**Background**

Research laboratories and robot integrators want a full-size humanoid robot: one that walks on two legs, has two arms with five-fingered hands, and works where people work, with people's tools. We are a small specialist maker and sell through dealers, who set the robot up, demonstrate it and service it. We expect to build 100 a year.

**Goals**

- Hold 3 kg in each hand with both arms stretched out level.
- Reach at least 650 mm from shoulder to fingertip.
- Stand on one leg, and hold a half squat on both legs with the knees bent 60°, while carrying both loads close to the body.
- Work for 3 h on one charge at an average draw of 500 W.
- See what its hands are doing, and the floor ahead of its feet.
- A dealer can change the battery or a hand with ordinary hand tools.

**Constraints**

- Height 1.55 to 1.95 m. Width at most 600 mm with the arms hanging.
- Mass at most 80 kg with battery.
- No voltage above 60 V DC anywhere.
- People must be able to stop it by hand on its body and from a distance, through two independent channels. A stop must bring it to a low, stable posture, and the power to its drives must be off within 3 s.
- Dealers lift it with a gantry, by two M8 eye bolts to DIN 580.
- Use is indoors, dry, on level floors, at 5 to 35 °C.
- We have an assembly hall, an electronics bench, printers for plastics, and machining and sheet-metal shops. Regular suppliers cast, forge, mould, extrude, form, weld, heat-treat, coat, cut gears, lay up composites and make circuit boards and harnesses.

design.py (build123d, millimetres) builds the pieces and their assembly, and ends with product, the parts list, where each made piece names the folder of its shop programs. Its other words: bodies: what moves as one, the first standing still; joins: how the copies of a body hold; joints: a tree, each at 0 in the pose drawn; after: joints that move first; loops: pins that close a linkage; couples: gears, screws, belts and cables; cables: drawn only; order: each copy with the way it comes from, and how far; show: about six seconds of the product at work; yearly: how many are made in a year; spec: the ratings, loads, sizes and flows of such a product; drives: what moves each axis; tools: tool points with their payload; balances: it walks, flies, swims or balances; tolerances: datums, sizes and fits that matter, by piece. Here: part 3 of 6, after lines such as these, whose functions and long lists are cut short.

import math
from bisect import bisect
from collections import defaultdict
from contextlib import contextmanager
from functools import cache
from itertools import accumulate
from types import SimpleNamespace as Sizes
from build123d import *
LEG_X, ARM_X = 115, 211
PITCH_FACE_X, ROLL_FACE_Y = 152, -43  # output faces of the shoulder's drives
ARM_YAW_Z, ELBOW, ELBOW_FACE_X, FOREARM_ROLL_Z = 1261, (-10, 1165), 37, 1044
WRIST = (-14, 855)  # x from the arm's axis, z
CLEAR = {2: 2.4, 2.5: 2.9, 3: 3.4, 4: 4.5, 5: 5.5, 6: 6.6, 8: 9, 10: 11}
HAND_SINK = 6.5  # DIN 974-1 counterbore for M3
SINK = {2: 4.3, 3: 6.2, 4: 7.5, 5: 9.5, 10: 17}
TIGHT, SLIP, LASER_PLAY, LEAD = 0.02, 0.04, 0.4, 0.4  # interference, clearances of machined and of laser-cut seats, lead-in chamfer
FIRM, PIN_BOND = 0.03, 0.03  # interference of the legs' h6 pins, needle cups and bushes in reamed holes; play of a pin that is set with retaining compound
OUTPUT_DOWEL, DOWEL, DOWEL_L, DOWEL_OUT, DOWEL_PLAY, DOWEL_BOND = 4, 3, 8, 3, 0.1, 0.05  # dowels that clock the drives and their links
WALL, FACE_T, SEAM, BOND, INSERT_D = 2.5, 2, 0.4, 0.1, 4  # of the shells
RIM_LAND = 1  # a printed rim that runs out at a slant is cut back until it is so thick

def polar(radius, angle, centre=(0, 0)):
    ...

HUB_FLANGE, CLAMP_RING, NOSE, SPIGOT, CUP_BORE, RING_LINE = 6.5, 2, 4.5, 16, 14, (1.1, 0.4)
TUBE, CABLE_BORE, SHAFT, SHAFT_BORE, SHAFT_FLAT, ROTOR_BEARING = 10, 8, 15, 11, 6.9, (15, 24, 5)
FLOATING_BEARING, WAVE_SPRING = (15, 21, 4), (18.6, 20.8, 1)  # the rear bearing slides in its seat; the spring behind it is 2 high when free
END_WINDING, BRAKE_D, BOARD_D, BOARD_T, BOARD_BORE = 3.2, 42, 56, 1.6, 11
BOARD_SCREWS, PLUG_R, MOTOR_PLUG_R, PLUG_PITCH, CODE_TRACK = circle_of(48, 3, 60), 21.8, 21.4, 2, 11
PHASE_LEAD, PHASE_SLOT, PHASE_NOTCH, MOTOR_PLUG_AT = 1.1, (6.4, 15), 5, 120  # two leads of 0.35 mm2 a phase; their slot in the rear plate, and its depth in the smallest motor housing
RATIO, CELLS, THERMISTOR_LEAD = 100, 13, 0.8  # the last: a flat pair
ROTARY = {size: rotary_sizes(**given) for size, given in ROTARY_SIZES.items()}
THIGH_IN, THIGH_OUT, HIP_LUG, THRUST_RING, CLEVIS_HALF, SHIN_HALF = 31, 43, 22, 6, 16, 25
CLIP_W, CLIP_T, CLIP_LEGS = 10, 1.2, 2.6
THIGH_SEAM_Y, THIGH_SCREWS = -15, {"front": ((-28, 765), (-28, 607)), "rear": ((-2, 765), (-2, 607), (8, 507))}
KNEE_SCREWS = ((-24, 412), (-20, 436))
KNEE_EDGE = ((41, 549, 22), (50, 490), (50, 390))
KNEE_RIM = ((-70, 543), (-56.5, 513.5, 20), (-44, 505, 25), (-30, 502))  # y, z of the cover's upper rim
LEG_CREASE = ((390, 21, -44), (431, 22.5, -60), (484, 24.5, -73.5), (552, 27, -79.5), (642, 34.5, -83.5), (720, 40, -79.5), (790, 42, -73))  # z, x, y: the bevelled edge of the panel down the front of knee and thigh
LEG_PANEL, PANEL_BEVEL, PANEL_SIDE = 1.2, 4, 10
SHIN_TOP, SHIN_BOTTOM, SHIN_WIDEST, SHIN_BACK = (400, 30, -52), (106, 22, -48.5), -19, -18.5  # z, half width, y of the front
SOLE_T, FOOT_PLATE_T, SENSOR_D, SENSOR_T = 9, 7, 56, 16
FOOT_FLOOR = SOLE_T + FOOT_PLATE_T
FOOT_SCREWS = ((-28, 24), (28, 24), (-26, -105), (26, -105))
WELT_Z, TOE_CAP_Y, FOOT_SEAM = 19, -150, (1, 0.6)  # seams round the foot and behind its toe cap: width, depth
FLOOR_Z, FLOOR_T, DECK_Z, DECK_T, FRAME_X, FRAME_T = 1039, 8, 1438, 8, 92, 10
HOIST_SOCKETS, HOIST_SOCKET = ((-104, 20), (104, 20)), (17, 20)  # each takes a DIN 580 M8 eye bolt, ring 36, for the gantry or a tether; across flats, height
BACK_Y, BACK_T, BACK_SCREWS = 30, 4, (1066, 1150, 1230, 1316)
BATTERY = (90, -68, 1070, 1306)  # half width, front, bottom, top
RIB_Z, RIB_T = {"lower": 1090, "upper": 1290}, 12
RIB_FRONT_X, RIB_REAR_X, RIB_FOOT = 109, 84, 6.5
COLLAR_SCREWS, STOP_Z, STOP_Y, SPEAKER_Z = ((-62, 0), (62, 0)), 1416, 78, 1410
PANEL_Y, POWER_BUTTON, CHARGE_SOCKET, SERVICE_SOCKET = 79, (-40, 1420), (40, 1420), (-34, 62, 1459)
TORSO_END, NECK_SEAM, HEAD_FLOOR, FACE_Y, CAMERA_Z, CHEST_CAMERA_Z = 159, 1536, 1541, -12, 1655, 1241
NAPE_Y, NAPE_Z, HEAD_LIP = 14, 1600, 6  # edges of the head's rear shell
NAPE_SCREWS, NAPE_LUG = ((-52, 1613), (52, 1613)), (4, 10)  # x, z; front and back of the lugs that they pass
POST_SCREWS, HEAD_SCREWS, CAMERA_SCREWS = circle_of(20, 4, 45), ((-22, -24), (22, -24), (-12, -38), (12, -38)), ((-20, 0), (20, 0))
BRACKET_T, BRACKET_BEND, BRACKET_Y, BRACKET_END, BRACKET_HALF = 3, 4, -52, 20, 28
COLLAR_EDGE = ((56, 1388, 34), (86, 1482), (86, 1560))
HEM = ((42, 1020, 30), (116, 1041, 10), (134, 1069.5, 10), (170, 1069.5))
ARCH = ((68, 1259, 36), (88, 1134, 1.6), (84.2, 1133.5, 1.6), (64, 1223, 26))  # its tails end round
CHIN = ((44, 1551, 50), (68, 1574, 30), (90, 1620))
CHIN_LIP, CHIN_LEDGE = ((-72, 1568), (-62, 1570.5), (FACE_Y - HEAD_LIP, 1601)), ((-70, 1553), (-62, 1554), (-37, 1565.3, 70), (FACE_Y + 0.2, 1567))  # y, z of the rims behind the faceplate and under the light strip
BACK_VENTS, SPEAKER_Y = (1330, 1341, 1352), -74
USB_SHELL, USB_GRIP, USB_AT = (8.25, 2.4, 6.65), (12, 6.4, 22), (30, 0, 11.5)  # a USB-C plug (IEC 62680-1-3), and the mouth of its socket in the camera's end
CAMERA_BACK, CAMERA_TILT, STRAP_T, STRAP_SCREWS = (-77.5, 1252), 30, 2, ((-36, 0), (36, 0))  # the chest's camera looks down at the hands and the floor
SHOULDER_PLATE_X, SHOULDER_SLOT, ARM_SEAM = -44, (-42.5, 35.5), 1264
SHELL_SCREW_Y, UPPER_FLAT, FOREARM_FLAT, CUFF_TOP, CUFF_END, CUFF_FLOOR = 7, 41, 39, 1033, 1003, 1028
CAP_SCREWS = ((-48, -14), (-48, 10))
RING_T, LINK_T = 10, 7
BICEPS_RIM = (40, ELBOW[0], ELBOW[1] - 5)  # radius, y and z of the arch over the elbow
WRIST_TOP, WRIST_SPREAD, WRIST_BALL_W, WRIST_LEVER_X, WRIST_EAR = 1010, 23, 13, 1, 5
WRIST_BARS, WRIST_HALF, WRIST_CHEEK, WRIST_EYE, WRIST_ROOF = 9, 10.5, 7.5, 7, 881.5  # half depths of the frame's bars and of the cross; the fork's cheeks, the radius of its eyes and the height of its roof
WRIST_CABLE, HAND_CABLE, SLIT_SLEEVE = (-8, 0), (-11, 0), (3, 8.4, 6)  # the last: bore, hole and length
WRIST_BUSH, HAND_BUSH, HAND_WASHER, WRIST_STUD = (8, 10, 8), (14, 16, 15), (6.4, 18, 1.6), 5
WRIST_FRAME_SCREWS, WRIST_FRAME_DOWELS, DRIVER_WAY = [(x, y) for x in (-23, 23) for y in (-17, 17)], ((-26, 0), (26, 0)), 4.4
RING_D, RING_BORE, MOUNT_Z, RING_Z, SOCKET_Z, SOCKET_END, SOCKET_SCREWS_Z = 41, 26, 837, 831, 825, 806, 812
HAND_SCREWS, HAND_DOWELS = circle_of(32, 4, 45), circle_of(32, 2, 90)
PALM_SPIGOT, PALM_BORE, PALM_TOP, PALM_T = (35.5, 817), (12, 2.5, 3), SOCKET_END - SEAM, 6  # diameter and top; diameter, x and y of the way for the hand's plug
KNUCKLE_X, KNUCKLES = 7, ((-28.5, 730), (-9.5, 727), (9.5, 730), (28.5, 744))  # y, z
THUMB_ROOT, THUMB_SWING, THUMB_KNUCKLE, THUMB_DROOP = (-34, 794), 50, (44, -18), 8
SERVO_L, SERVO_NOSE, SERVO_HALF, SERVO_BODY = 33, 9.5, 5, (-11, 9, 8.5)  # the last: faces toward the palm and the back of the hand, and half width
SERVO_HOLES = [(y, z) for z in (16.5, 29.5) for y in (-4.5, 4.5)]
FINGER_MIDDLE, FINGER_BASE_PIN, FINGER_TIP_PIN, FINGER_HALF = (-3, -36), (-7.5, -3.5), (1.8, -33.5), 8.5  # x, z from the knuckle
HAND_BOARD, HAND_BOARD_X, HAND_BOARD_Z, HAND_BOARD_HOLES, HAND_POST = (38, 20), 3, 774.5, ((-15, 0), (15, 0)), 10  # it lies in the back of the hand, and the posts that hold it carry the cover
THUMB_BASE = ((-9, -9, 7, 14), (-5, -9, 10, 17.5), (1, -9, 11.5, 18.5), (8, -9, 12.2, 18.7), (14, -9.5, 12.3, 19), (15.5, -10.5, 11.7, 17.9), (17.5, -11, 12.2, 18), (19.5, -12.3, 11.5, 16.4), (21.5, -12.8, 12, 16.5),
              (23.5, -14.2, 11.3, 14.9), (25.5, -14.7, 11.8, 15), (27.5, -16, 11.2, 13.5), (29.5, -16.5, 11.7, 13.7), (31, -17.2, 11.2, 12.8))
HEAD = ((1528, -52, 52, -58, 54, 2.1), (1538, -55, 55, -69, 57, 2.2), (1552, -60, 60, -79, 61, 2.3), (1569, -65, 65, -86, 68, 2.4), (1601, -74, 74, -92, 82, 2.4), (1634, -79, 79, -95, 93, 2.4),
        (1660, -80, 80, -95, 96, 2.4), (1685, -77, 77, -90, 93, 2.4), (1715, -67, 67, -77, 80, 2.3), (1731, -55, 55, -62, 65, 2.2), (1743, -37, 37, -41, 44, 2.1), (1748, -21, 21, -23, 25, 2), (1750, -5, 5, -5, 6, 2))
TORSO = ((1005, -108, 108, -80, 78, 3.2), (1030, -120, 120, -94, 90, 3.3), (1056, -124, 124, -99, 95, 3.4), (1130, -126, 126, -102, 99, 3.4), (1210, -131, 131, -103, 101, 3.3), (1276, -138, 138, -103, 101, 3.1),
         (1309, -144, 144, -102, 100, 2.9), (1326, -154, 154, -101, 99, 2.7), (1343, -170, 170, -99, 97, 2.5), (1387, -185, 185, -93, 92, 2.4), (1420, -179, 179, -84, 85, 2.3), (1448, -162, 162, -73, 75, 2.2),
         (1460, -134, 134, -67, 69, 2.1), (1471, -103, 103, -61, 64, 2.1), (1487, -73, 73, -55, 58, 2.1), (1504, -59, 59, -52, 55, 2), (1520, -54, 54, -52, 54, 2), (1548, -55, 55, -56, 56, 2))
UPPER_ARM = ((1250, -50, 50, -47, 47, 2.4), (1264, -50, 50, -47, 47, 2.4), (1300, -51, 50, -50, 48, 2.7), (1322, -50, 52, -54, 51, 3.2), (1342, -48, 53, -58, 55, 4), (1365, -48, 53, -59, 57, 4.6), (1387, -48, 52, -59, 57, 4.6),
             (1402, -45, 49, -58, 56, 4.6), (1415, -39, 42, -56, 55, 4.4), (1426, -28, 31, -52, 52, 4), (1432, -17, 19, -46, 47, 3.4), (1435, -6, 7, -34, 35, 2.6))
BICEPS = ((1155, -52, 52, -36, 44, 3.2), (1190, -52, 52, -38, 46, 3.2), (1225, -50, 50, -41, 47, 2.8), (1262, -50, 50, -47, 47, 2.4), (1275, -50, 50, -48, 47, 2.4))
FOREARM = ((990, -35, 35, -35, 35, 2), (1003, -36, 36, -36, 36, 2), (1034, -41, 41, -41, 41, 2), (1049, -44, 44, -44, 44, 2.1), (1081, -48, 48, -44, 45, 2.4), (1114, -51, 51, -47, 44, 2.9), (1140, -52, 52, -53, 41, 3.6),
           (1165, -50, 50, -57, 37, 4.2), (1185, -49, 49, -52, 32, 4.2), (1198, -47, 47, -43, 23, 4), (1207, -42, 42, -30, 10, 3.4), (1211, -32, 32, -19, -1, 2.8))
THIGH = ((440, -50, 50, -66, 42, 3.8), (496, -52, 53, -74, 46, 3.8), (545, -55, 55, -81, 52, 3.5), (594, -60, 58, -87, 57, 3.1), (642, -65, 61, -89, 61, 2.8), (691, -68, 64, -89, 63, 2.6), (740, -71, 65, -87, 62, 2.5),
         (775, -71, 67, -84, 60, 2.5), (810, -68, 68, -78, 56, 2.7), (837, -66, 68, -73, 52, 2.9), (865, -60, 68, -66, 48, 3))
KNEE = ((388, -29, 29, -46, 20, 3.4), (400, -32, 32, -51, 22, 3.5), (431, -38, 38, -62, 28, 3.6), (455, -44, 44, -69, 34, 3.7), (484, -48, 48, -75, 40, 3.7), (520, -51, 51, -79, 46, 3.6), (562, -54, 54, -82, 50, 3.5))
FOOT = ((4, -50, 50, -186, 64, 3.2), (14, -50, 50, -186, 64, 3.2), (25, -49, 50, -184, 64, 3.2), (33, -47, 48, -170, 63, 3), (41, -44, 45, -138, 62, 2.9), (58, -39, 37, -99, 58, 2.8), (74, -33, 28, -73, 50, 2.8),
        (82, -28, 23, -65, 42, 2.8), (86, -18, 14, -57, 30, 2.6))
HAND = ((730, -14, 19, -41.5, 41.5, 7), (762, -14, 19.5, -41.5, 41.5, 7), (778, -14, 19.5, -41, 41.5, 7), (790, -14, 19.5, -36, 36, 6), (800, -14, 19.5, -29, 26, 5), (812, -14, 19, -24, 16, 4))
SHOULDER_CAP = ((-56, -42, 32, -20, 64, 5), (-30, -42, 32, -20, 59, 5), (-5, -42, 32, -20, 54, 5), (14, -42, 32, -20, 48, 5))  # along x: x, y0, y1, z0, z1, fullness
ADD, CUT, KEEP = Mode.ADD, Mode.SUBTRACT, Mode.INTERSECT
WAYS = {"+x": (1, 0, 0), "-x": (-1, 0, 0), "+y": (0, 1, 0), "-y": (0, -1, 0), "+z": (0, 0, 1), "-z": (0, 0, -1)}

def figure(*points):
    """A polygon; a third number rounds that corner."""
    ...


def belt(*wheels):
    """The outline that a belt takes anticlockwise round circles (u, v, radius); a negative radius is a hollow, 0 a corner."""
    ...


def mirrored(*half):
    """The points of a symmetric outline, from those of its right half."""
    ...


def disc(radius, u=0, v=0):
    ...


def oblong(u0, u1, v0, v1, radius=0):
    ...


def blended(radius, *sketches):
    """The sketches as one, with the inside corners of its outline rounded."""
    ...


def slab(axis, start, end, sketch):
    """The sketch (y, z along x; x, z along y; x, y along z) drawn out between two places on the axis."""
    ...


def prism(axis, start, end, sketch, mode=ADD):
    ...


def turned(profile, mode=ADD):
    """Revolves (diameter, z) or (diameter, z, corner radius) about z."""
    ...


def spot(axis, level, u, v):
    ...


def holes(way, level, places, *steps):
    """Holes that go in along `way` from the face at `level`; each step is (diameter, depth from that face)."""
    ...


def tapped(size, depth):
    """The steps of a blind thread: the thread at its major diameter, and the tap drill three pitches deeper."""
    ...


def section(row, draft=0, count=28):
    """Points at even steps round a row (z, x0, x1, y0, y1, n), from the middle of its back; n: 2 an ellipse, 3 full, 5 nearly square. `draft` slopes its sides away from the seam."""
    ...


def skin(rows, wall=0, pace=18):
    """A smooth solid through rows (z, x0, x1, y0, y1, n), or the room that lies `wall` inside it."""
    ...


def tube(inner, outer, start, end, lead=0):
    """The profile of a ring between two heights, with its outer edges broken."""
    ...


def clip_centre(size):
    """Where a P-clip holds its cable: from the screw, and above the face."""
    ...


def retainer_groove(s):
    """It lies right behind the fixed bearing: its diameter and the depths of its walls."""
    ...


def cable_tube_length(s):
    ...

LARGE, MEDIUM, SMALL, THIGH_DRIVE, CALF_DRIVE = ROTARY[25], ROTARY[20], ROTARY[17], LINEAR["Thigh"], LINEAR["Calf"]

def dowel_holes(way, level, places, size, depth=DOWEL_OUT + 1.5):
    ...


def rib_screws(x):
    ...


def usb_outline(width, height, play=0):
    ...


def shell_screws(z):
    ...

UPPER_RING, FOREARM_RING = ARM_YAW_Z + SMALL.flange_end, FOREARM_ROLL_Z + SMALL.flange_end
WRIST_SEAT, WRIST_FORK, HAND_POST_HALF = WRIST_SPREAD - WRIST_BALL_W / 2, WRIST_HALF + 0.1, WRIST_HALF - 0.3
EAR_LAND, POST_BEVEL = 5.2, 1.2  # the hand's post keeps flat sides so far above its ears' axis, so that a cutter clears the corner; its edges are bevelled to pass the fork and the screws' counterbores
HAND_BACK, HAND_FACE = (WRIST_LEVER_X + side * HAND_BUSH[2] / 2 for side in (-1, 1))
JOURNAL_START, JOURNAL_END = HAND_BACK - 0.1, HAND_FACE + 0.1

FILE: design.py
def make_wrist_frame():
    """Two deep bars and a fork carry the forearm's roll torque round the cylinders to the cross."""
    out, swung = WRIST_FORK + WRIST_CHEEK, polar(WRIST_LEVER_X - WRIST[0], 60, WRIST)  # where the hand's ears come to
    side = belt((32.5, CUFF_FLOOR, 0), (-32.5, CUFF_FLOOR, 0), (-2, 930, 30), (-20.5, 868, 6), (*WRIST, WRIST_EYE), (*swung, -5.3), (swung[0], WRIST_ROOF - 5.3, -5.3), (12, WRIST_ROOF + 10, 10), (1, 930, 30))
    with BuildPart() as frame:
        prism("y", -WRIST_BARS, WRIST_BARS, side)
        prism("y", -out, out, side & oblong(-40, -5, 840, 900))
        prism("y", -out, out, figure((-26.5, 1002, 5), (-26, 930, 60), (-18, WRIST_ROOF + 8, 6), (16, WRIST_ROOF + 8, 6), (25, 930, 60), (26.5, 1002, 5)), CUT)
        prism("x", -40, 0, oblong(-WRIST_FORK, WRIST_FORK, 830, WRIST_ROOF, 5.2), CUT)
        prism("y", -WRIST_SEAT, WRIST_SEAT, disc(4.5, WRIST_LEVER_X, WRIST_TOP))
        prism("y", -21, 21, oblong(-26.5, 26.5, CUFF_FLOOR - WRIST_EAR, CUFF_FLOOR))
        for x, y in WRIST_FRAME_SCREWS[:2]:  # the driver passes the cheeks in these grooves
            prism("z", 840, 905, oblong(x - DRIVER_WAY / 2, x + DRIVER_WAY / 2, y - DRIVER_WAY / 2, y + DRIVER_WAY / 2), CUT)
        holes("+y", -WRIST_SEAT, [(WRIST_LEVER_X, WRIST_TOP)], (WRIST_STUD, 2 * WRIST_SEAT))
        holes("+y", -out, [WRIST], (WRIST_BUSH[0] - TIGHT, 2 * out))
        holes("-z", CUFF_FLOOR, WRIST_FRAME_SCREWS, (CLEAR[4], WRIST_EAR))
        holes("-z", CUFF_FLOOR, WRIST_FRAME_DOWELS, (DOWEL + DOWEL_BOND, DOWEL_L - DOWEL_OUT))
        holes("-z", CUFF_FLOOR, [WRIST_CABLE], (SLIT_SLEEVE[1], 30))
    return frame.part


def make_wrist_cross():
    x, z = WRIST
    with BuildPart() as cross:
        prism("y", -WRIST_HALF, WRIST_HALF, belt((x, z, WRIST_EYE), (JOURNAL_START, z - WRIST_EYE - 0.4, 0), (JOURNAL_START, z + WRIST_EYE + 0.4, 0)))
        prism("x", JOURNAL_START, JOURNAL_END, disc(HAND_BUSH[0] / 2, 0, z))
        holes("+y", -WRIST_HALF, [WRIST], (WRIST_BUSH[1] - TIGHT, 2 * WRIST_HALF))
        holes("-x", JOURNAL_END, [(0, z)], *tapped(6, 10))
    return cross.part

def make_hand_mount():
    z, half = WRIST[1], HAND_POST_HALF
    with BuildPart() as mount:
        prism("z", RING_Z, MOUNT_Z, disc(RING_D / 2))
        prism("x", HAND_BACK, HAND_FACE, belt((0, z, half), (-half, z + EAR_LAND, 0), (-half, MOUNT_Z, 0), (half, MOUNT_Z, 0), (half, z + EAR_LAND, 0)))  # round on top, so it passes into the fork at any yaw
        for face, inward in ((HAND_BACK, POST_BEVEL), (HAND_FACE, -POST_BEVEL)):
            for side in (-1, 1):
                prism("z", MOUNT_Z, z + half, figure((face, side * (half - POST_BEVEL)), (face, side * half), (face + inward, side * half)), CUT)
        prism("y", -WRIST_SEAT, WRIST_SEAT, disc(4.5, WRIST_LEVER_X, z))
        holes("+x", HAND_BACK, [(0, z)], (HAND_BUSH[1] - TIGHT, HAND_BUSH[2]))
        holes("+y", -WRIST_SEAT, [(WRIST_LEVER_X, z)], (WRIST_STUD, 2 * WRIST_SEAT))
        holes("-z", MOUNT_Z, HAND_SCREWS, (HAND_SINK, 3), (CLEAR[3], 6))
        dowel_holes("-z", MOUNT_Z, HAND_DOWELS, DOWEL, 6)
        holes("-z", MOUNT_Z, [HAND_CABLE], (SLIT_SLEEVE[1], 6))
    return mount.part


def wrist_ring_profile():
    return tube(RING_BORE, RING_D + 1, SOCKET_Z, RING_Z, 0.5)


def make_wrist_ring():
    with BuildPart() as ring:
        turned(wrist_ring_profile())
        holes("+z", SOCKET_Z, HAND_SCREWS, (CLEAR[3], 6))
        dowel_holes("+z", SOCKET_Z, HAND_DOWELS, DOWEL, 6)
    return ring.part


SOCKET_SPOT = RING_D / 2 - 0.5  # the spot faces of the four screws that hold the hand in its socket


def hand_socket_profile():
    bore, floor = PALM_SPIGOT
    return [(bore + 2 * LEAD, SOCKET_END), (RING_D - 1, SOCKET_END), (RING_D, SOCKET_END + 0.5), (RING_D, SOCKET_Z), (RING_BORE, SOCKET_Z), (RING_BORE, floor), (bore, floor), (bore, SOCKET_END + LEAD)]


def make_hand_socket():
    with BuildPart() as socket:
        turned(hand_socket_profile())
        holes("-z", SOCKET_Z, HAND_SCREWS, (3, SOCKET_Z - PALM_SPIGOT[1]))
        holes("-z", SOCKET_Z, HAND_DOWELS, (DOWEL - TIGHT, SOCKET_Z - PALM_SPIGOT[1]))
        for way in ("+x", "-x", "+y", "-y"):
            level = -sum(WAYS[way]) * SOCKET_SPOT
            holes(opposite(way), level, [(0, SOCKET_SCREWS_Z)], (7, 2))
            holes(way, level, [(0, SOCKET_SCREWS_Z)], (CLEAR[3], 4))
            add(Solid.make_cone(3.36, 1.5, 1.86, Plane(spot(way[1], level, 0, SOCKET_SCREWS_Z), z_dir=WAYS[way])), mode=CUT)
    return socket.part


# ---------------------------------------------------------------- hands

PALM_FACE, SERVO_SEAT = KNUCKLE_X + SERVO_BODY[0], 3  # the servos lie on this face of the palm plate; what the plate keeps under their screws' heads
SERVO_SCREWS = [*((y + u, z + v) for y, z in KNUCKLES for u, v in SERVO_HOLES[::3]), *((THUMB_ROOT[0] + v, THUMB_ROOT[1] + u) for u, v in SERVO_HOLES[::3])]
HAND_POSTS, HAND_POST_TOP = [(y, HAND_BOARD_Z + z) for y, z in HAND_BOARD_HOLES], HAND_BOARD_X + BOARD_T + HAND_POST
OUTPUT_PINS, BONDED_PIN = ((0, -2.7), (0, 2.7)), 2.05  # the 2 mm pins are set with retaining compound


def palm_outline():
    return figure((-21, PALM_TOP, 2), (-21, 763, 5.2), (-37, 763, 3), (-37, 739.5, 3), (19, 739.5, 2), (19, 755, 5.2), (37, 755, 3), (37, 782, 14), (19.5, PALM_TOP))


@cache
def make_left_palm_plate():
    """One piece with the spigot that stands in the hand's socket."""
    (spigot, top), (bore, *bore_at), r = PALM_SPIGOT, PALM_BORE, (PALM_SPIGOT[0] - SLIP) / 2
    with BuildPart() as plate:
        prism("x", PALM_FACE - PALM_T, PALM_FACE, palm_outline())
        prism("z", PALM_TOP, top, disc(r))
        for post in HAND_POSTS:
            prism("x", PALM_FACE, HAND_BOARD_X, disc(3, *post))
        holes("-x", HAND_BOARD_X, HAND_POSTS, *tapped(3, 7))
        holes("+x", PALM_FACE - PALM_T, SERVO_SCREWS, (SINK[2], PALM_T - SERVO_SEAT), (CLEAR[2], PALM_T))
        holes("-z", top, [bore_at], (bore, top - PALM_TOP))
        for way in ("+x", "-x", "+y", "-y"):
            holes(way, -sum(WAYS[way]) * spigot / 2, [(0, SOCKET_SCREWS_Z)], *tapped(3, 6.6))
    return plate.part


def make_right_palm_plate():
    return mirror(make_left_palm_plate(), Plane.YZ)


def make_palm_pad():
    with BuildPart() as pad:
        prism("x", 0, 2, palm_outline())
        holes("+x", 0, SERVO_SCREWS, (SINK[2], 2))
    return pad.part


def make_hand_board():
    (width, height) = HAND_BOARD
    with BuildPart() as board:
        prism("z", 0, BOARD_T, oblong(-width / 2, width / 2, -height / 2, height / 2))
        holes("+z", 0, HAND_BOARD_HOLES, (3.2, BOARD_T))
    return board.part


def servo_body(play=0):
    palm, back, half = SERVO_BODY
    return oblong(palm - play / 2, back + play / 2, -half - play / 2, half + play / 2, 3 + play / 2)


def make_finger_servo():
    """The case of a bought knuckle servo: motor, gears and driver lie in its body, the last stage in its nose. Its output turns about y at the origin, and the palm lies on its -x side."""
    with BuildPart() as case:
        prism("z", SERVO_NOSE, SERVO_L, servo_body())
        prism("y", -SERVO_HALF, SERVO_HALF, belt((0, 0, KNUCKLE_X), (KNUCKLE_X, SERVO_NOSE, 0), (-KNUCKLE_X, SERVO_NOSE, 0)))
        prism("y", -SERVO_HALF, SERVO_HALF, belt((*FINGER_BASE_PIN, 2.3), (0, 0, 5.8)))
        prism("y", -1.15, 1.15, figure((-12, 0), (-5.7, 0), (-5.2, -2.6), (-2.8, -5.2), (0, -5.7), (5, -5.7), (5, -12), (-12, -12)), CUT)
        holes("+y", -SERVO_HALF, [(0, 0)], (10.1, 10))
        holes("+y", -SERVO_HALF, [FINGER_BASE_PIN], (2 + PIN_BOND, 10))
        holes("+x", SERVO_BODY[0], SERVO_HOLES, (2, 3.6))
    return case.part


def make_finger_servo_output():
    with BuildPart() as hub:
        prism("y", -SERVO_HALF - 0.1, SERVO_HALF + 0.1, disc(5))
        holes("+y", -6, OUTPUT_PINS, (2 + PIN_BOND, 12))
    return hub.part


def make_finger_base():
    with BuildPart() as bone:
        prism("y", -FINGER_HALF, FINGER_HALF, belt((0, 0, 8), (*FINGER_MIDDLE, 7.5)))
        for low, high, back in ((-12, 12, 10), (-40, 0, 3.4), (-48, -25, 10)):
            prism("x", -12, back, oblong(-SERVO_HALF - 0.15, SERVO_HALF + 0.15, low, high, 2.6), CUT)
        holes("+y", -FINGER_HALF, [*OUTPUT_PINS, FINGER_MIDDLE], (BONDED_PIN, 2 * FINGER_HALF))
    return bone.part


def tip_of(bend, end):
    (x, z), half = FINGER_MIDDLE, SERVO_HALF
    with BuildPart() as tip:
        prism("y", -8, 8, belt((x, z, 7), (*end, 4.8), (*bend, 6.6)))
        fillet(tip.edges().filter_by(Axis.Y, reverse=True), 3)
        for side in (1, -1):
            prism("y", *sorted((side * half, side * 9)), oblong(x - 16, x + 10, z - 8, z + 12), CUT)
        prism("y", -half, half, belt((x, z, 6.5), (*FINGER_TIP_PIN, 2.9)))
        prism("y", -1.2, 1.2, figure((x - 10, z + 10), (x - 10, z + 1), (x + 1, z - 8.5), (x + 10, z - 8.5), (x + 10, z + 10)), CUT)
        holes("+y", -half, [FINGER_MIDDLE], (2.3, 2 * half))
        holes("+y", -half, [FINGER_TIP_PIN], (BONDED_PIN + 0.05, 2 * half))
    return tip.part


def make_finger_tip():
    return tip_of((-11, -56), (-22, -68))


def make_thumb_tip():
    return tip_of((-4, -54), (-8, -64))


FINGER_LINK_L = math.dist(FINGER_BASE_PIN, FINGER_TIP_PIN)


def make_finger_link():
    with BuildPart() as link:
        prism("z", -1, 1, blended(2, disc(2.2), disc(2.2, FINGER_LINK_L), oblong(0, FINGER_LINK_L, -1.3, 1.3)))
        holes("+z", -1, [(0, 0), (FINGER_LINK_L, 0)], (2.05, 2))
    return link.part


THUMB_LEAD, THUMB_SERVO = -3, Location(Plane((THUMB_KNUCKLE[0], 0, THUMB_KNUCKLE[1]), x_dir=Vector(0, 0, 1).rotate(Axis.Y, THUMB_DROOP), z_dir=Vector(-1, 0, 0).rotate(Axis.Y, THUMB_DROOP)))


def make_thumb_base():
    """The ribbed ball of the thumb; it swings about z and points along x."""
    rings = [section((0, -wide, wide, z - high, z + high, 2.8)) for _, z, wide, high in THUMB_BASE]
    lug, seat = SERVO_NOSE - 0.3, SERVO_BODY[0] - SERVO_SEAT + 1
    with BuildPart() as base:
        loft([Plane.YZ.offset(row[0]) * Face(Wire([Edge.make_spline(ring, periodic=True, parameters=list(range(len(ring) + 1)))])) for row, ring in zip(THUMB_BASE, rings)], ruled=True)
        prism("z", -SERVO_HALF - 0.25, SERVO_HALF + 0.25, blended(1, disc(11.3), oblong(-20, 8, -20, 20)), CUT)
        prism("z", -SERVO_BODY[2] - 0.3, 20, oblong(-20, 11.5, -20, 20) - belt((0, 0, lug), (20, -lug, 0), (20, lug, 0)), CUT)  # it swings past the body of its own servo
        add(THUMB_SERVO * slab("z", 0, SERVO_L + 0.2, servo_body(0.3)), mode=CUT)
        add([THUMB_SERVO * slab("x", start, end, disc(d / 2, *p)) for p in SERVO_HOLES[:2] for start, end, d in ((-25, seat, SINK[2]), (seat, -9, CLEAR[2]))], mode=CUT)
        add(THUMB_SERVO * slab("z", SERVO_L, SERVO_L + 25, disc(3, THUMB_LEAD)), mode=CUT)  # the servo's plug passes this
        holes("-z", 15, OUTPUT_PINS, (BONDED_PIN + 0.05, 23))
    return base.part


# ---------------------------------------------------------------- shells

def side_pads(seat, places):
    """Bosses that reach in from both side walls to a frame's faces at x = +-seat."""
    return [slab("x", *sorted((hand * seat, hand * 100)), disc(4.6, *p)) for p in places for hand in (1, -1)]


def side_wells(seat, places):
    """Button-head screws sink into the bosses."""
    for way, level in (("+x", seat), ("-x", -seat)):
        holes(way, level, places, (CLEAR[3], WALL))
        holes(way, level + math.copysign(WALL, level), places, (SINK[3], 40))


def hollow(rows, pace, region, pads=(), wall=WALL):
    """The part of a skin that lies in the region, less its room; the pads stay standing in the room."""
    room = skin(rows, wall, pace)
    add(skin(rows, 0, pace) & region)
    add(room.cut(*pads) if pads else room, mode=CUT)


def half_of(which, seam, low, high):
    return slab("z", low, high, oblong(-200, 200, *((-250, seam - SEAM / 2) if which == "front" else (seam + SEAM / 2, 250))))


def above(rim):
    """What is cut away over a rim."""
    top = max(p[1] for p in rim) + 10
    return figure(*rim, (rim[-1][0], top), (rim[0][0], top))


def leg_panel(rows, pace, region):
    """The raised front of a shell of the leg, between two bevels of 45 degrees."""
    wedge = Solid.make_loft([Wire.make_polygon([(*p, z) for p in mirrored((0, y - x), (x + PANEL_BEVEL, y + PANEL_BEVEL), (x + PANEL_BEVEL, y + PANEL_SIDE))]) for z, x, y in LEG_CREASE])
    add((skin(rows, -LEG_PANEL, pace) & wedge & region) - skin(rows, WALL / 2, pace))


def knee_opening(gap):
    """What the knee cover takes up, with a gap round it."""
    side = figure((-120, 390), (-13 + gap, 390), (-15 + gap, 440, 20), (-34 + gap, 470, 30), (-38 + gap, 560), (-120, 560))
    return slab("x", -100, 100, side) & slab("y", -120, 0, figure(*mirrored(*((p[0] + gap, p[1] + gap, *p[2:]) for p in KNEE_EDGE))))


@cache
def thigh_shell(which):
    screws, front, rear = THIGH_SCREWS[which], THIGH_SEAM_Y - SEAM / 2, THIGH_SEAM_Y + SEAM / 2
    edge = {"front": figure((-120, 526), (front, 526), (front, 783), (20, 783), (20, 822, 20), (3, 852, 20), (-37, 852, 20), (-37, 811, 20), (-66, 783, 14), (-120, 783)),  # scooped to clear the hip's drum
            "rear": figure((rear, 454), (-2, 454, 6), (18, 470, 20), (14, 580, 40), (42, 653, 20), (100, 695), (100, 783 - SEAM), (rear, 783 - SEAM))}  # open behind the knee
    cheek = figure((-120, 779), (-64.4, 779, 17), (-33.3, 809.4, 23), (-33.3, 848, 16), (1, 848), (1, 860), (-120, 860))  # a return wall along the scoop, in to the frame
    cheeks = [slab("x", *sorted((hand * (THIGH_OUT + SEAM), hand * 100)), cheek) for hand in (1, -1)]
    with BuildPart() as shell:
        hollow(THIGH, 30, slab("x", -100, 100, edge[which]), side_pads(THIGH_OUT, screws) + cheeks)
        if which == "front":
            leg_panel(THIGH, 30, slab("x", -100, 100, edge[which]))
            add(knee_opening(1.5), mode=CUT)
            prism("y", -120, -40, oblong(-22, 22, 540, 556, 3), CUT)
        side_wells(THIGH_OUT, screws)
    return shell.part


def make_left_thigh_front():
    return thigh_shell("front")


def make_left_thigh_rear():
    return thigh_shell("rear")


def make_right_thigh_front():
    return mirror(thigh_shell("front"), Plane.YZ)


def make_right_thigh_rear():
    return mirror(thigh_shell("rear"), Plane.YZ)


def make_knee_cover():
    region = knee_opening(0) & slab("z", SHIN_TOP[0] + SEAM, 600, disc(150))
    with BuildPart() as cover:
        hollow(KNEE, 22, region, side_pads(SHIN_HALF, KNEE_SCREWS))
        leg_panel(KNEE, 22, region)
        prism("x", -100, 100, above(KNEE_RIM), CUT)
        side_wells(SHIN_HALF, KNEE_SCREWS)
    return cover.part


@cache
def make_left_foot_cover():
    width, depth = FOOT_SEAM
    seams = figure((-200, WELT_Z), (100, WELT_Z), (100, WELT_Z + width), (TOE_CAP_Y + width, WELT_Z + width), (TOE_CAP_Y + width, 60), (TOE_CAP_Y, 60), (TOE_CAP_Y, WELT_Z + width), (-200, WELT_Z + width))
    with BuildPart() as cover:
        hollow(FOOT, 16, slab("x", -100, 100, figure((-200, SOLE_T + SEAM), (100, SOLE_T + SEAM), (100, 50), (-42, 62, 14), (-58, 84), (-58, 100), (-200, 100))), [slab("z", FOOT_FLOOR, 100, belt((x, y, 4.5), (3 * x, y, 2))) for x, y in FOOT_SCREWS])
        holes("+z", FOOT_FLOOR, FOOT_SCREWS, (INSERT_D, 6.5))
        add(slab("x", -100, 100, seams) - skin(FOOT, depth, 16), mode=CUT)
    return cover.part


def make_right_foot_cover():
    return mirror(make_left_foot_cover(), Plane.YZ)


def collar_outline(gap):
    return figure(*mirrored(*((p[0] + gap, p[1] - gap, *p[2:]) for p in COLLAR_EDGE)))


def arch_outline():
    return figure(*mirrored(*ARCH))


def torso_outline():
    """The edge of the chest shell and of the back cover, seen from the front."""
    (x0, z0, r), (x1, z1), _ = COLLAR_EDGE
    return figure(*mirrored(*HEM, (170, z1 + 4), (x1 + SEAM + 1.3, z1 + 4), (x0 + SEAM, z0 - SEAM, r)))


def chest_outline():
    return (torso_outline() - arch_outline()).face()


def hoist_notches():
    """The eye bolts go in through these, behind the shoulders' seam."""
    return [oblong(*sorted((x * 0.75, x + math.copysign(17, x))), DECK_Z + DECK_T + HOIST_SOCKET[1] - 4, 1510, 9.5) for x, _ in HOIST_SOCKETS]


def back_outline():
    return torso_outline().cut(*hoist_notches(), *(disc(3.5, *p) for p in rib_screws(RIB_REAR_X)), *(belt((-40, z, 2.5), (40, z, 2.5)) for z in BACK_VENTS)).face()


def torso_half(which):
    hollow(TORSO, 22, half_of(which, 0, 1000, 1500) & slab("y", -150, 150, torso_outline()) & slab("x", -TORSO_END, TORSO_END, disc(2000)))


def make_chest_shell():
    with BuildPart() as shell:
        torso_half("front")
        prism("y", -150, 0, arch_outline(), CUT)
    return shell.part


def make_back_cover():
    with BuildPart() as cover:
        torso_half("rear")
        holes("+y", 0, rib_screws(RIB_REAR_X), (7, 150))
        for z in BACK_VENTS:
            prism("y", 0, 150, belt((-40, z, 2.5), (40, z, 2.5)), CUT)
        for notch in hoist_notches():
            prism("y", 0, 150, notch, CUT)
    return cover.part


def lining(z, sketch):
    """A rib that is bonded to the inside of the torso's shells."""
    add(skin(TORSO, WALL + BOND, 22) & slab("z", z - RIB_T / 2, z + RIB_T / 2, sketch))


def chest_rib(z):
    with BuildPart() as rib:
        lining(z, figure(*mirrored((140, -120), (140, -40), (115, -20), (115, BACK_Y), (FRAME_X + FRAME_T + 1, BACK_Y), (FRAME_X + FRAME_T + 1, -58, 2), (88, BATTERY[1] - 0.5, 4))))
        holes("+z", z - RIB_T, [(x, -83) for x in (-40, -20, 0, 20, 40)], (13, 2 * RIB_T))
        holes("-y", BACK_Y, [(RIB_FRONT_X, z), (-RIB_FRONT_X, z)], (INSERT_D, 7.5))
    return rib.part


def back_rib(z):
    face, screws = BACK_Y + BACK_T, [(RIB_REAR_X, z), (-RIB_REAR_X, z)]
    with BuildPart() as rib:
        lining(z, figure(*mirrored((RIB_REAR_X - 6, 82, 10), (RIB_REAR_X - 6, face), (RIB_REAR_X + 6, face), (RIB_REAR_X + 6, 120))))
        holes("+y", face, screws, (CLEAR[3], RIB_FOOT))
        holes("+y", face + RIB_FOOT, screws, (7, 90))
    return rib.part


def make_lower_chest_rib():
    return chest_rib(RIB_Z["lower"])


def make_upper_chest_rib():
    return chest_rib(RIB_Z["upper"])


def make_lower_back_rib():
    return back_rib(RIB_Z["lower"])


def make_upper_back_rib():
    return back_rib(RIB_Z["upper"])


def grille(centre, columns, rows):
    return [(centre[0] + 4 * (i - (columns - 1) / 2), centre[1] + 4 * (k - (rows - 1) / 2)) for i in range(columns) for k in range(rows)]


CHEST_CAMERA, HEAD_CAMERA = Pos(0, *CAMERA_BACK) * Rot(90 + CAMERA_TILT, 0, 0), Pos(0, BRACKET_Y, CAMERA_Z) * Rot(90, 0, 0)


def make_arch_insert():
    """It lies behind the chest's arched slot, with a window for the camera between two air inlets."""
    rim = figure(*mirrored((74, 1266, 40), (94, 1126, 3), (77, 1126, 3), (58, 1216, 22)))
    holder = CHEST_CAMERA * slab("z", 0, 32, oblong(-40.5, 40.5, -12.5, 12.5, 6)) & slab("y", -150, BATTERY[1] - 4, oblong(-50, 50, 1220, 1262))
    with BuildPart() as insert:
        add(skin(TORSO, WALL + BOND, 22) & slab("y", -150, -60, rim))
        add(skin(TORSO, 2 * WALL, 22).cut(holder), mode=CUT)
        add(CHEST_CAMERA * slab("z", -1, 18, oblong(-30.1, 30.1, -10.1, 10.1, 8.1)), mode=CUT)
        add(CHEST_CAMERA * slab("z", 17, 50, oblong(-28, 28, -9, 8, 6)), mode=CUT)
        add(CHEST_CAMERA * slab("x", 26, 45, usb_outline(*USB_GRIP[:2], 0.8)), mode=CUT)  # way in for the camera's plug
        prism("y", -150, -93, oblong(-27, 27, CHEST_CAMERA_Z - 17, CHEST_CAMERA_Z, 4), CUT)
        add([CHEST_CAMERA * slab("z", -1, 6.5, disc(INSERT_D / 2, *p)) for p in STRAP_SCREWS], mode=CUT)
        for side in (1, -1):  # a seam on each side of the window
            add(slab("y", -150, -60, belt((side * 37, 1258, 0.5), (side * 34, 1226, 0.5))) - skin(TORSO, WALL + 0.7, 22), mode=CUT)
        holes("+y", -150, [p for x in (-49, 49) for p in grille((x, CHEST_CAMERA_Z - 2), 4, 5)], (2.2, 100))
    return insert.part


def make_collar():
    deck = DECK_Z + DECK_T
    pads = [*(slab("z", deck, 1520, disc(5, *p)) for p in COLLAR_SCREWS), slab("y", STOP_Y - 6, 150, disc(17, 0, STOP_Z)), slab("y", -150, SPEAKER_Y, oblong(-19, 19, SPEAKER_Z - 17, SPEAKER_Z + 17, 3)),
            *(slab("y", PANEL_Y - 3, 150, disc(13, *p)) for p in (POWER_BUTTON, CHARGE_SOCKET)), slab("y", SERVICE_SOCKET[1] - 3, 150, disc(12.5, *SERVICE_SOCKET[::2]))]
    with BuildPart() as collar:
        hollow(TORSO, 22, slab("y", -150, 150, collar_outline(0)) & slab("z", 1300, NECK_SEAM, disc(200)), pads)
        holes("+z", deck, COLLAR_SCREWS, (INSERT_D, 7.5))
        holes("+y", STOP_Y - 3, [(0, STOP_Z)], (30, 30))
        holes("+y", 50, [(0, STOP_Z)], (22.3, 60))
        holes("-y", PANEL_Y + 20, [POWER_BUTTON, CHARGE_SOCKET], (20, 20), (16.2, 30))
        holes("-y", SERVICE_SOCKET[1] + 20, [SERVICE_SOCKET[::2]], (20, 20), (16.2, 23))
        holes("-y", SERVICE_SOCKET[1] - 3, [SERVICE_SOCKET[::2]], (22, 12))
        holes("-y", SPEAKER_Y, [(0, SPEAKER_Z)], (28.2, 2))
        holes("+y", -150, grille((0, SPEAKER_Z), 9, 8), (1.6, 77))
    return collar.part


def face_outline(grow):
    return figure(*mirrored(*((p[0] + grow * (k > 0), p[1] + 4 - grow, *p[2:]) for k, p in enumerate(CHIN)), (90 + grow, 1800)))


def face_region(grow):
    """What the faceplate covers, grown at its edges."""
    return slab("y", -150, FACE_Y + grow, face_outline(grow))


def chin_region(gap):
    return slab("y", -150, FACE_Y + gap, figure(*mirrored(*((p[0] + 3 * (k > 0) + gap * (k > 0), p[1] - gap, *p[2:]) for k, p in enumerate(CHIN)), (93 + gap, 1800))))


def make_faceplate():
    with BuildPart() as plate:
        hollow(HEAD, 16, face_region(0), wall=FACE_T)
    return plate.part


def make_light_strip():
    with BuildPart() as strip:
        hollow(HEAD, 16, chin_region(0) - face_region(0.2), wall=FACE_T)
    return strip.part


def nape_outline(grow):
    return oblong(-100, 100, NAPE_Z - grow, 1800)


def nape_region(grow):
    return slab("y", NAPE_Y - grow, 150, nape_outline(grow))


def make_head_shell():
    with BuildPart() as shell:
        hollow(HEAD, 16, nape_region(0), wall=FACE_T)
        holes("+y", 0, NAPE_SCREWS, (7, 150))
    return shell.part


def head_shell_outline():
    return nape_outline(0).cut(*(disc(3.5, *p) for p in NAPE_SCREWS)).face()


def make_head_rib():
    """It is bonded into the rear shell, and takes its two screws."""
    (x, z), face = NAPE_SCREWS[1], NAPE_LUG[1]
    with BuildPart() as rib:
        add(skin(HEAD, FACE_T + BOND, 16) & slab("z", z - RIB_T / 2, z + RIB_T / 2, figure(*mirrored((20, 76, 20), (x - 6, 56, 10), (x - 6, face), (x + 6, face), (x + 6, 24, 2), (90, 24), (90, 120)))))
        holes("+y", face, NAPE_SCREWS, (CLEAR[3], RIB_FOOT))
        holes("+y", face + RIB_FOOT, NAPE_SCREWS, (7, 90))
    return rib.part


def head_frame(low, high, pads=()):
    """The head between its faceplate and its rear shell, with a lip under each."""
    band = slab("z", low, high, disc(200))
    hollow(HEAD, 16, band - chin_region(0.2) - nape_region(0.2), pads, wall=2 * FACE_T)
    for lip in (chin_region(0.2) - face_region(-HEAD_LIP), nape_region(0.2) - nape_region(-HEAD_LIP)):
        add((skin(HEAD, FACE_T + BOND, 16) & (lip & band)) - skin(HEAD, 2 * FACE_T, 16))


def make_head_base():
    with BuildPart() as base:
        gussets = [slab("y", *NAPE_LUG, figure((x, z), (x - math.copysign(5.5, x), z - 13), (1.4 * x, z - 45), (1.7 * x, z))) for x, z in NAPE_SCREWS]
        head_frame(NECK_SEAM + 0.8, NAPE_Z + HEAD_LIP - BOND, [slab("z", 1500, HEAD_FLOOR, disc(100)), *gussets])
        prism("x", -100, 100, above(CHIN_LIP), CUT)
        add(slab("x", -100, 100, above(CHIN_LEDGE)) - skin(HEAD, FACE_T - SEAM, 16), mode=CUT)
        for x, z in NAPE_SCREWS:
            prism("y", *NAPE_LUG, figure((x - 5.5, z - 13), (x + 5.5, z - 13), (x + 5.5, z + 6, 5), (x - 5.5, z + 6, 5)))
        holes("+y", NAPE_LUG[0], NAPE_SCREWS, (CLEAR[3], 10))
        holes("-z", HEAD_FLOOR, [(0, 0)], (27.4, 10))
        holes("-z", HEAD_FLOOR, HEAD_SCREWS, (INSERT_D, 10))
        holes("-y", -60, [(0, CHIN[0][1] + 2)], (3, 30))  # for the light strip's lead
    return base.part


def make_head_hoop():
    with BuildPart() as hoop:
        head_frame(NAPE_Z + HEAD_LIP, 1800, [slab("y", NAPE_LUG[0] - 11, NAPE_LUG[0], belt((x, z, 5), (2 * x, z, 6))) for x, z in NAPE_SCREWS])
        holes("-y", NAPE_LUG[0], NAPE_SCREWS, (INSERT_D, 7.5))
    return hoop.part


@cache
def make_left_shoulder_cap():
    """It closes the torso's arm hole and roofs the roll drive; the origin is where the shoulder's axes cross."""
    start = TORSO_END + 1 - ARM_X
    with BuildPart() as cap:
        add(Plane.YZ * skin(SHOULDER_CAP, 0, 12) & slab("z", 29, 80, oblong(start, 8, -60, 60)))
        prism("x", start, start + 2, disc(57, 0, 1))
        prism("x", start, start + 2, oblong(-47, 29.4, -70, 29), CUT)
        prism("y", -60, 60, disc(MEDIUM.flange / 2 + 1), CUT)
        holes("+z", 29, CAP_SCREWS, (CLEAR[3], 5))
        for x, y in CAP_SCREWS:
            prism("z", 34, 80, belt((x, y, SINK[3] / 2), (start - 5, y, SINK[3] / 2)), CUT)
    return cap.part


def make_right_shoulder_cap():
    return mirror(make_left_shoulder_cap(), Plane.YZ)


def saddle(way):
    """A rib that rests on the motor housing of a small drive."""
    return (oblong(-10, 10, *sorted((0, way * 100))) - disc(SMALL.od / 2)).face()


def limb_screws(which, z):
    return [shell_screws(z)[which == "rear"]]


@cache
def upper_arm_shell(which):
    screws = limb_screws(which, UPPER_RING + RING_T / 2)
    rest = {"front": slab("z", 1345, 1351, oblong(-10, 10, -100, ROLL_FACE_Y - LINK_T - SEAM / 2)), "rear": slab("z", 1303, 1309, saddle(1))}  # a push on the shell goes through this into the arm
    with BuildPart() as shell:
        hollow(UPPER_ARM, 13, half_of(which, 0, ARM_SEAM + SEAM, 1500), [*side_pads(UPPER_FLAT, screws), rest[which]])
        prism("y", *SHOULDER_SLOT, figure((-70, 1345), (-20, 1345), (30, 1358), (70, 1358), (70, 1450), (-70, 1450)), CUT)
        side_wells(UPPER_FLAT, screws)
    return shell.part


def make_left_upper_arm_front():
    return upper_arm_shell("front")


def make_left_upper_arm_rear():
    return upper_arm_shell("rear")


def make_right_upper_arm_front():
    return mirror(upper_arm_shell("front"), Plane.YZ)


def make_right_upper_arm_rear():
    return mirror(upper_arm_shell("rear"), Plane.YZ)


def biceps_shell(which):
    seat, screws = ELBOW_FACE_X + LINK_T, limb_screws(which, ARM_YAW_Z - 5.5)
    barrel = Plane((0, *ELBOW), z_dir=(1, 0, 0)) * Solid.revolve(Plane.XZ * figure((0, -56), (26, -56), (49, -42, 14), (49, 42, 14), (26, 56), (0, 56)), 360, Axis.Z)
    with BuildPart() as shell:
        hollow(BICEPS, 16, half_of(which, 0, 1176, ARM_SEAM - SEAM), side_pads(seat, screws))
        add(barrel, mode=CUT)
        prism("x", -60, 60, disc(*BICEPS_RIM), CUT)
        prism("x", -60, 60, figure((-70, 1240), (-70, 1150), (-4, 1150), (-4, 1215, 6)), CUT)  # the forearm folds into this
        side_wells(seat, screws)
    return shell.part


def make_biceps_front():
    return biceps_shell("front")


def make_biceps_rear():
    return biceps_shell("rear")

def forearm_shell(which):
    screws = limb_screws(which, FOREARM_RING + RING_T / 2)
    rest = Pos(0, *ELBOW) * Rot(0, 90, 0) * slab("z", -8, -2, saddle(1 if which == "rear" else -1))
    near, far, swing = ELBOW_FACE_X - 0.6, ELBOW_FACE_X + LINK_T + 0.6, figure((-80, 1130), (-30, 1140), (14, 1140), (50, 1240), (-80, 1240))
    cheek = split(skin(FOREARM, 0, 14), Plane.YZ.offset(far + RIM_LAND)).faces().sort_by(Axis.X)[0]
    slot = slab("x", near, 60, swing) - Solid.extrude(cheek.translate((-RIM_LAND, 0, 0)), (20, 0, 0))
    with BuildPart() as shell:
        hollow(FOREARM, 14, half_of(which, 0, CUFF_TOP + 1, 1300), [*side_pads(FOREARM_FLAT, screws), rest])
        add([slot, slot.mirror(Plane.YZ)], mode=CUT)  # the elbow link swings in one of these
        side_wells(FOREARM_FLAT, screws)
    return shell.part


def make_elbow_cover():
    return forearm_shell("front")


def make_forearm_rear():
    return forearm_shell("rear")


@cache
def make_left_hand_cover():
    edge = figure((-21, PALM_TOP - SEAM), (-21, 763.5, 5), (-50, 763.5), (-50, 739.5), (19, 739.5), (19, 753.5), (50, 753.5), (50, PALM_TOP - SEAM))
    with BuildPart() as cover:
        hollow(HAND, 12, slab("x", PALM_FACE + SEAM, 30, edge), [slab("x", HAND_POST_TOP, 30, disc(4.6, *p)) for p in HAND_POSTS], wall=2)
        holes("+x", HAND_POST_TOP, HAND_POSTS, (CLEAR[3], WALL))
        holes("+x", HAND_POST_TOP + WALL, HAND_POSTS, (SINK[3], 10))
    return cover.part


def make_right_hand_cover():
    return mirror(make_left_hand_cover(), Plane.YZ)


# ---------------------------------------------------------------- places, joints and order of assembly

PLACES, BODIES, LINEAR_AT = defaultdict(list), defaultdict(list, pelvis=[]), {}
JOINS, JOINTS, LOOPS, COUPLES, DRIVES, ORDER, CABLES = [], [], [], [], [], [], []
BENCHES, WORLD, SIDES = [ORDER], Location(), {"left": 1, "right": -1}


def opposite(way):
    return {"+": "-", "-": "+"}[way[0]] + way[1]


def seat(origin, z, x=None):
    return Location(Plane(origin, x_dir=WAYS[x] if x else None, z_dir=WAYS[z]))


def point(at, *local):
    return [round(v, 3) for v in (at * Pos(*local)).position]


def heading(at, way):
    return [round(v, 5) for v in (at * Pos(WAYS[way] if isinstance(way, str) else way)).position - at.position]


def put(name, body, at=WORLD, on=None, by="press"):
    """One more copy of a piece, joined to the copy `on`."""
    PLACES[name].append(at)
    copy = f"{name}-{len(PLACES[name])}"
    BODIES[body].append(copy)
    if on:
        JOINS.append([copy, on, by])
    return copy


def fit(at, way, travel, *copies):
    """The next step on the bench in use; the copies come from `way`."""
    BENCHES[-1].append({"put": list(copies), "from": heading(at, way), "travel": travel})
    return copies[0]


def first(*copies):
    BENCHES[-1].append({"put": list(copies)})
    return copies[0]


def thread_in(path, *copies):
    BENCHES[-1].append({"put": list(copies), "path": path})


@contextmanager
def bench(name):
    BENCHES.append([])
    yield "@" + name
    ORDER.append({"group": name, "steps": BENCHES.pop()})


def drive_in(name, body, at, way, level, places, on=None, travel=60):
    """Screws, inserts or bushes that go in along `way` until their heads lie at `level`."""
    back = opposite(way)
    fit(at, back, travel, *(put(name, body, at * seat(spot(way[1], level, *p), back), on) for p in places))


def from_both_sides(name, body, at, level, places, on=None):
    drive_in(name, body, at, "-x", level, places, on, travel=45)
    drive_in(name, body, at, "+x", -level, places, on, travel=45)


def press_pin(size, length, body, at, axis, places, on, middle=0, by="press"):
    return fit(at, "+" + axis, length + 30, *(put(f"Pin {size}x{length}", body, at * seat(spot(axis, middle - length / 2, *p), "+" + axis), on, by) for p in places))


def set_dowels(size, body, at, way, level, places, on, by="press"):
    """They stand out of the face at `level`, toward `way`."""
    fit(at, way, 15, *(put(f"Pin {size}x{DOWEL_L}", body, at * seat(spot(way[1], level, *p), way) * Pos(0, 0, DOWEL_OUT - DOWEL_L), on, by) for p in places))


def clip(size, body, where):
    """A P-clip and its screw; the loop lies toward +x."""
    fit(where, "+z", 20, put(f"P-clip {size}", body, where * Pos(clip_centre(size)[0], 0, 0) * Rot(0, 0, 180)))
    drive_in("Button screw M4x8", body, where, "-z", CLIP_LEGS, [(0, 0)], travel=30)


def joint(name, on, moves, at, axis, limits=None, kind="hinge"):
    JOINTS.append({"name": name, "type": kind, "on": on, "moves": moves, "at": list(at), "axis": list(axis), **({"range": limits} if limits else {})})


def cable(d, at, *way):
    """A cable through points, each on the body named last. It runs straight where a stretch lies along an axis or is very short, and elsewhere as the circle through a point's neighbours does."""
    bodies = list(accumulate(way, lambda body, item: item if isinstance(item, str) else body))
    bodies, points = zip(*((body, Vector(item)) for body, item in zip(bodies, way) if not isinstance(item, str)))
    chords = [b - a for a, b in zip(points, points[1:])]
    straight = lambda chord: max(map(abs, chord)) > chord.length - 1e-6 or chord.length < 1.5
    inner = [next(filter(straight, (a, b)), a / a.length ** 2 + b / b.length ** 2).normalized() for a, b in zip(chords, chords[1:])] or [chords[0].normalized()]
    start, end = (chord.normalized() * 2 * chord.normalized().dot(other) - other for chord, other in ((chords[0], inner[0]), (chords[-1], inner[-1])))
    CABLES.append({"d": d, "finish": "black rubber", "through": [[body, point(at, *p), heading(at, way)] for body, p, way in zip(bodies, points, [start, *inner[:len(chords) - 1], end])]})


def between(start, end, across):
    """A place at `start` whose z points to `end`."""
    along = (Vector(end) - Vector(start)).normalized()
    return Location(Plane(start, x_dir=Vector(WAYS[across]) - along * along.dot(Vector(WAYS[across])), z_dir=along))


def wire_motor(s, board_at, case):
    """The leads inside a rotary drive: from the winding through the slot, round the board's edge and into their plugs; z = 0 is the board's face."""
    bend, mouth, level, winding = 3.3, 26, -BOARD_T - 1, s.board_face - s.plate_face + 1
    apex, turn_z, rises = mouth + 0.6 + bend, level + bend, min(s.leads + 1.9, mouth + 0.6 + bend)
    sway, rim = 0.14 * (apex - rises), lambda y: ((apex, y, turn_z + 0.5), (apex, y, turn_z), (apex - bend, y, level), (mouth, y, level))
    for y in (PLUG_PITCH * (k - 2.5) for k in range(6)):
        start = [(rises - bend - 0.5, y, winding + 2), (rises - bend, y, winding + 2), (rises, y, winding + 2 - bend)] if s is SMALL else [(rises, y, winding)]
        cable(PHASE_LEAD, board_at * Rot(0, 0, MOTOR_PLUG_AT), case, *start, (rises, y, 10.2), (rises + sway, y, 7.3), (apex - sway, y, 4.1), *rim(y))
    sensor = s.leads - 0.3 if s is LARGE else s.leads
    around = [(*polar(29.3, MOTOR_PLUG_AT + angle), 3.2) for angle in (30, 55, 80, 103)]
    cable(THERMISTOR_LEAD, board_at, case, *((*polar(sensor, MOTOR_PLUG_AT), z) for z in (winding, 7.5)), (*polar(sensor + 1.5, MOTOR_PLUG_AT + 10), 3.4), *around,
          *(point(Rot(0, 0, 2 * MOTOR_PLUG_AT), *p) for p in ((apex, -2.5, turn_z - 0.5), (apex - bend, -1.5, level), (mouth, -1.5, level))))
    cable(PHASE_LEAD, board_at * Rot(0, 0, 2 * MOTOR_PLUG_AT), case, (BRAKE_D / 2, 1.5, 5), (apex - bend, 1.5, 5), (apex, 1.5, 5 - bend), *rim(1.5)[1:])


def rotary_drive(name, s, at, on, moves, axis, limits, speed, clock, housing_moves=False):
    """A joint and the drive that is built for it; `at` is the output face, and the output's dowel lies toward `clock`."""
    case, out = (moves, on) if housing_moves else (on, moves)
    u, v, _ = heading(at.inverse(), clock)
    rotor, n, hub_at, board_at = name + " rotor", s.size, at * Rot(0, 0, round(math.degrees(math.atan2(v, u) - math.atan2(*s.output_dowel[::-1])))), at * Pos(0, 0, -s.board_face)
    shift = Pos(0, 0, ROTARY[n].length - s.length)  # motor and gears lie behind the output bearing, whatever its width
    core, bearing = at * shift, f"Crossed roller bearing {s.bearing_size}"

    def rotor_bearing(which, depth, shaft, bore=None):
        return put(f"{which} bearing inner ring", rotor, at * Pos(0, 0, -depth), shaft), put(f"{which} bearing outer ring", case, at * Pos(0, 0, -depth), bore)

    housing, motor_housing, plate = put(f"Gear housing {s.output}", case, at), put(f"Motor housing {n}", case, core), put(f"Rear plate {n}", case, core)
    with bench(name + " output") as output:
        hub = first(put(f"Output hub {s.output}", out, hub_at))
        set_dowels(OUTPUT_DOWEL, out, hub_at, "+z", 0, [s.output_dowel], hub)
        fit(at, "-z", 40, put(f"{bearing} inner ring", out, at, hub), put(f"{bearing} outer ring", case, at))
        fit(at, "-z", 20, put(f"Clamp ring {s.output}", out, hub_at))
    with bench(name + " nut") as sealed_nut:
        nut = first(put(f"Ring nut {s.bearing_size}", case, at))
        fit(at, "-z", 15, put(f"Lip seal {s.bearing_size}", case, at, nut))
    with bench(name + " rotor") as magnets:
        shaft = first(put(f"Rotor shaft {n}", rotor, core))
        magnet = fit(at, "-z", 50, put(f"Rotor {n}", rotor, core, shaft, "glue"))
    with bench(name + " motor") as motor:
        first(motor_housing)
        fit(at, "-z", 40, *rotor_bearing("Rotor", s.rotor_seat + ROTOR_BEARING[2], shaft, motor_housing))
        fit(at, "-z", 40, put("Retaining ring", case, at * Pos(0, 0, -retainer_groove(s)[2]), motor_housing, "snap"))
        stator = fit(at, "-z", 50, put(f"Stator {n}", case, at * Pos(0, 0, -s.stack_face - s.stack), motor_housing, "glue"))
        fit(at, "-z", 70, magnets)
        wave = fit(at, "+z", 25, put(f"Wave generator {n}", rotor, core, shaft, "glue"))
        fit(at, "-z", 30, *rotor_bearing("Floating", s.plate_face - WAVE_SPRING[2], shaft))
        fit(at, "-z", 30, put("Wave spring", case, at * Pos(0, 0, -s.plate_face)))
        fit(at, "-z", 30, plate)
    with bench(name + " cover") as bushed_cover:
        cover = first(put(f"Drive cover {n}", case, core))
        fit(at, "-z", 10, put("Tube bush", case, at * Pos(0, 0, -s.length), cover))
    with bench(name + " drive") as drive:
        first(housing)
        set_dowels(DOWEL, case, at, "-z", -s.spline_face, [s.spline_dowel], housing, "glue")
        set_dowels(DOWEL, case, at, *(("+z", -NOSE) if s is LARGE else ("-z", -s.flange_end)), [s.mount_dowel], housing)
        fit(at, "+z", 45, output)
        fit(at, "+z", 20, sealed_nut)
        cup = fit(at, "-z", 40, put(f"Flexspline {n}", out, hub_at * shift))
        drive_in(f"Screw M{s.cup_m}x12", out, hub_at, "+z", -s.cup_face - 3, s.cup_screws)
        hollow_shaft = fit(at, "-z", 50, put(f"Cable tube {n}", out, at * Pos(0, 0, 7 - s.cup_face - cable_tube_length(s)), hub, "glue"))
        fit(at, "-z", 80, put("V-ring", out, at * Pos(0, 0, -s.spline_face), hollow_shaft))
        fit(at, "-z", 70, put(f"Circular spline {n}", case, core))
        fit(at, "-z", 80, motor)
        drive_in(f"Screw M{s.tie_m}x{s.tie_l}", case, at, "+z", -s.plate_face - 4, s.ties, travel=80)
        fit(at, "-z", 25, put(f"Brake {s.brake}", case, board_at), put(f"Brake {s.brake} disc", rotor, board_at, shaft, "glue"))
        fit(at, "-z", 20, put("Motor encoder ring", rotor, board_at * Pos(0, 0, 1.7), shaft, "glue"))
        fit(at, "-z", 15, put("Driver board", case, board_at * Rot(0, 0, MOTOR_PLUG_AT) * Rot(180, 0, 0)))
        fit(at, "-z", 15, put("Output encoder ring", out, board_at * Pos(0, 0, -4.7), hollow_shaft, "glue"))
        fit(at, "-z", 35, bushed_cover)
        drive_in("Countersunk screw M3x20", case, at, "+z", -s.length, BOARD_SCREWS)
    wire_motor(s, board_at, case)
    joint(name, on, moves, point(at), axis, limits)
    joint(rotor, case, rotor, point(at), axis)
    COUPLES.append({"follows": rotor, "drive": name, "ratio": RATIO if housing_moves else -RATIO, "between": [wave, cup], "unit": True})
    DRIVES.append({"joint": name, "by": [stator, magnet], "rated": s.rated, "peak": s.peak, "speed": speed, "brake": True})
    return drive


def mount_drive(drive, s, body, at):
    """A rotary drive goes into its seat tail first, and is screwed on through its flange."""
    fit(at, "+z", 120, drive)
    drive_in("Screw M3x10", body, at, "-z", -NOSE, s.mounts)
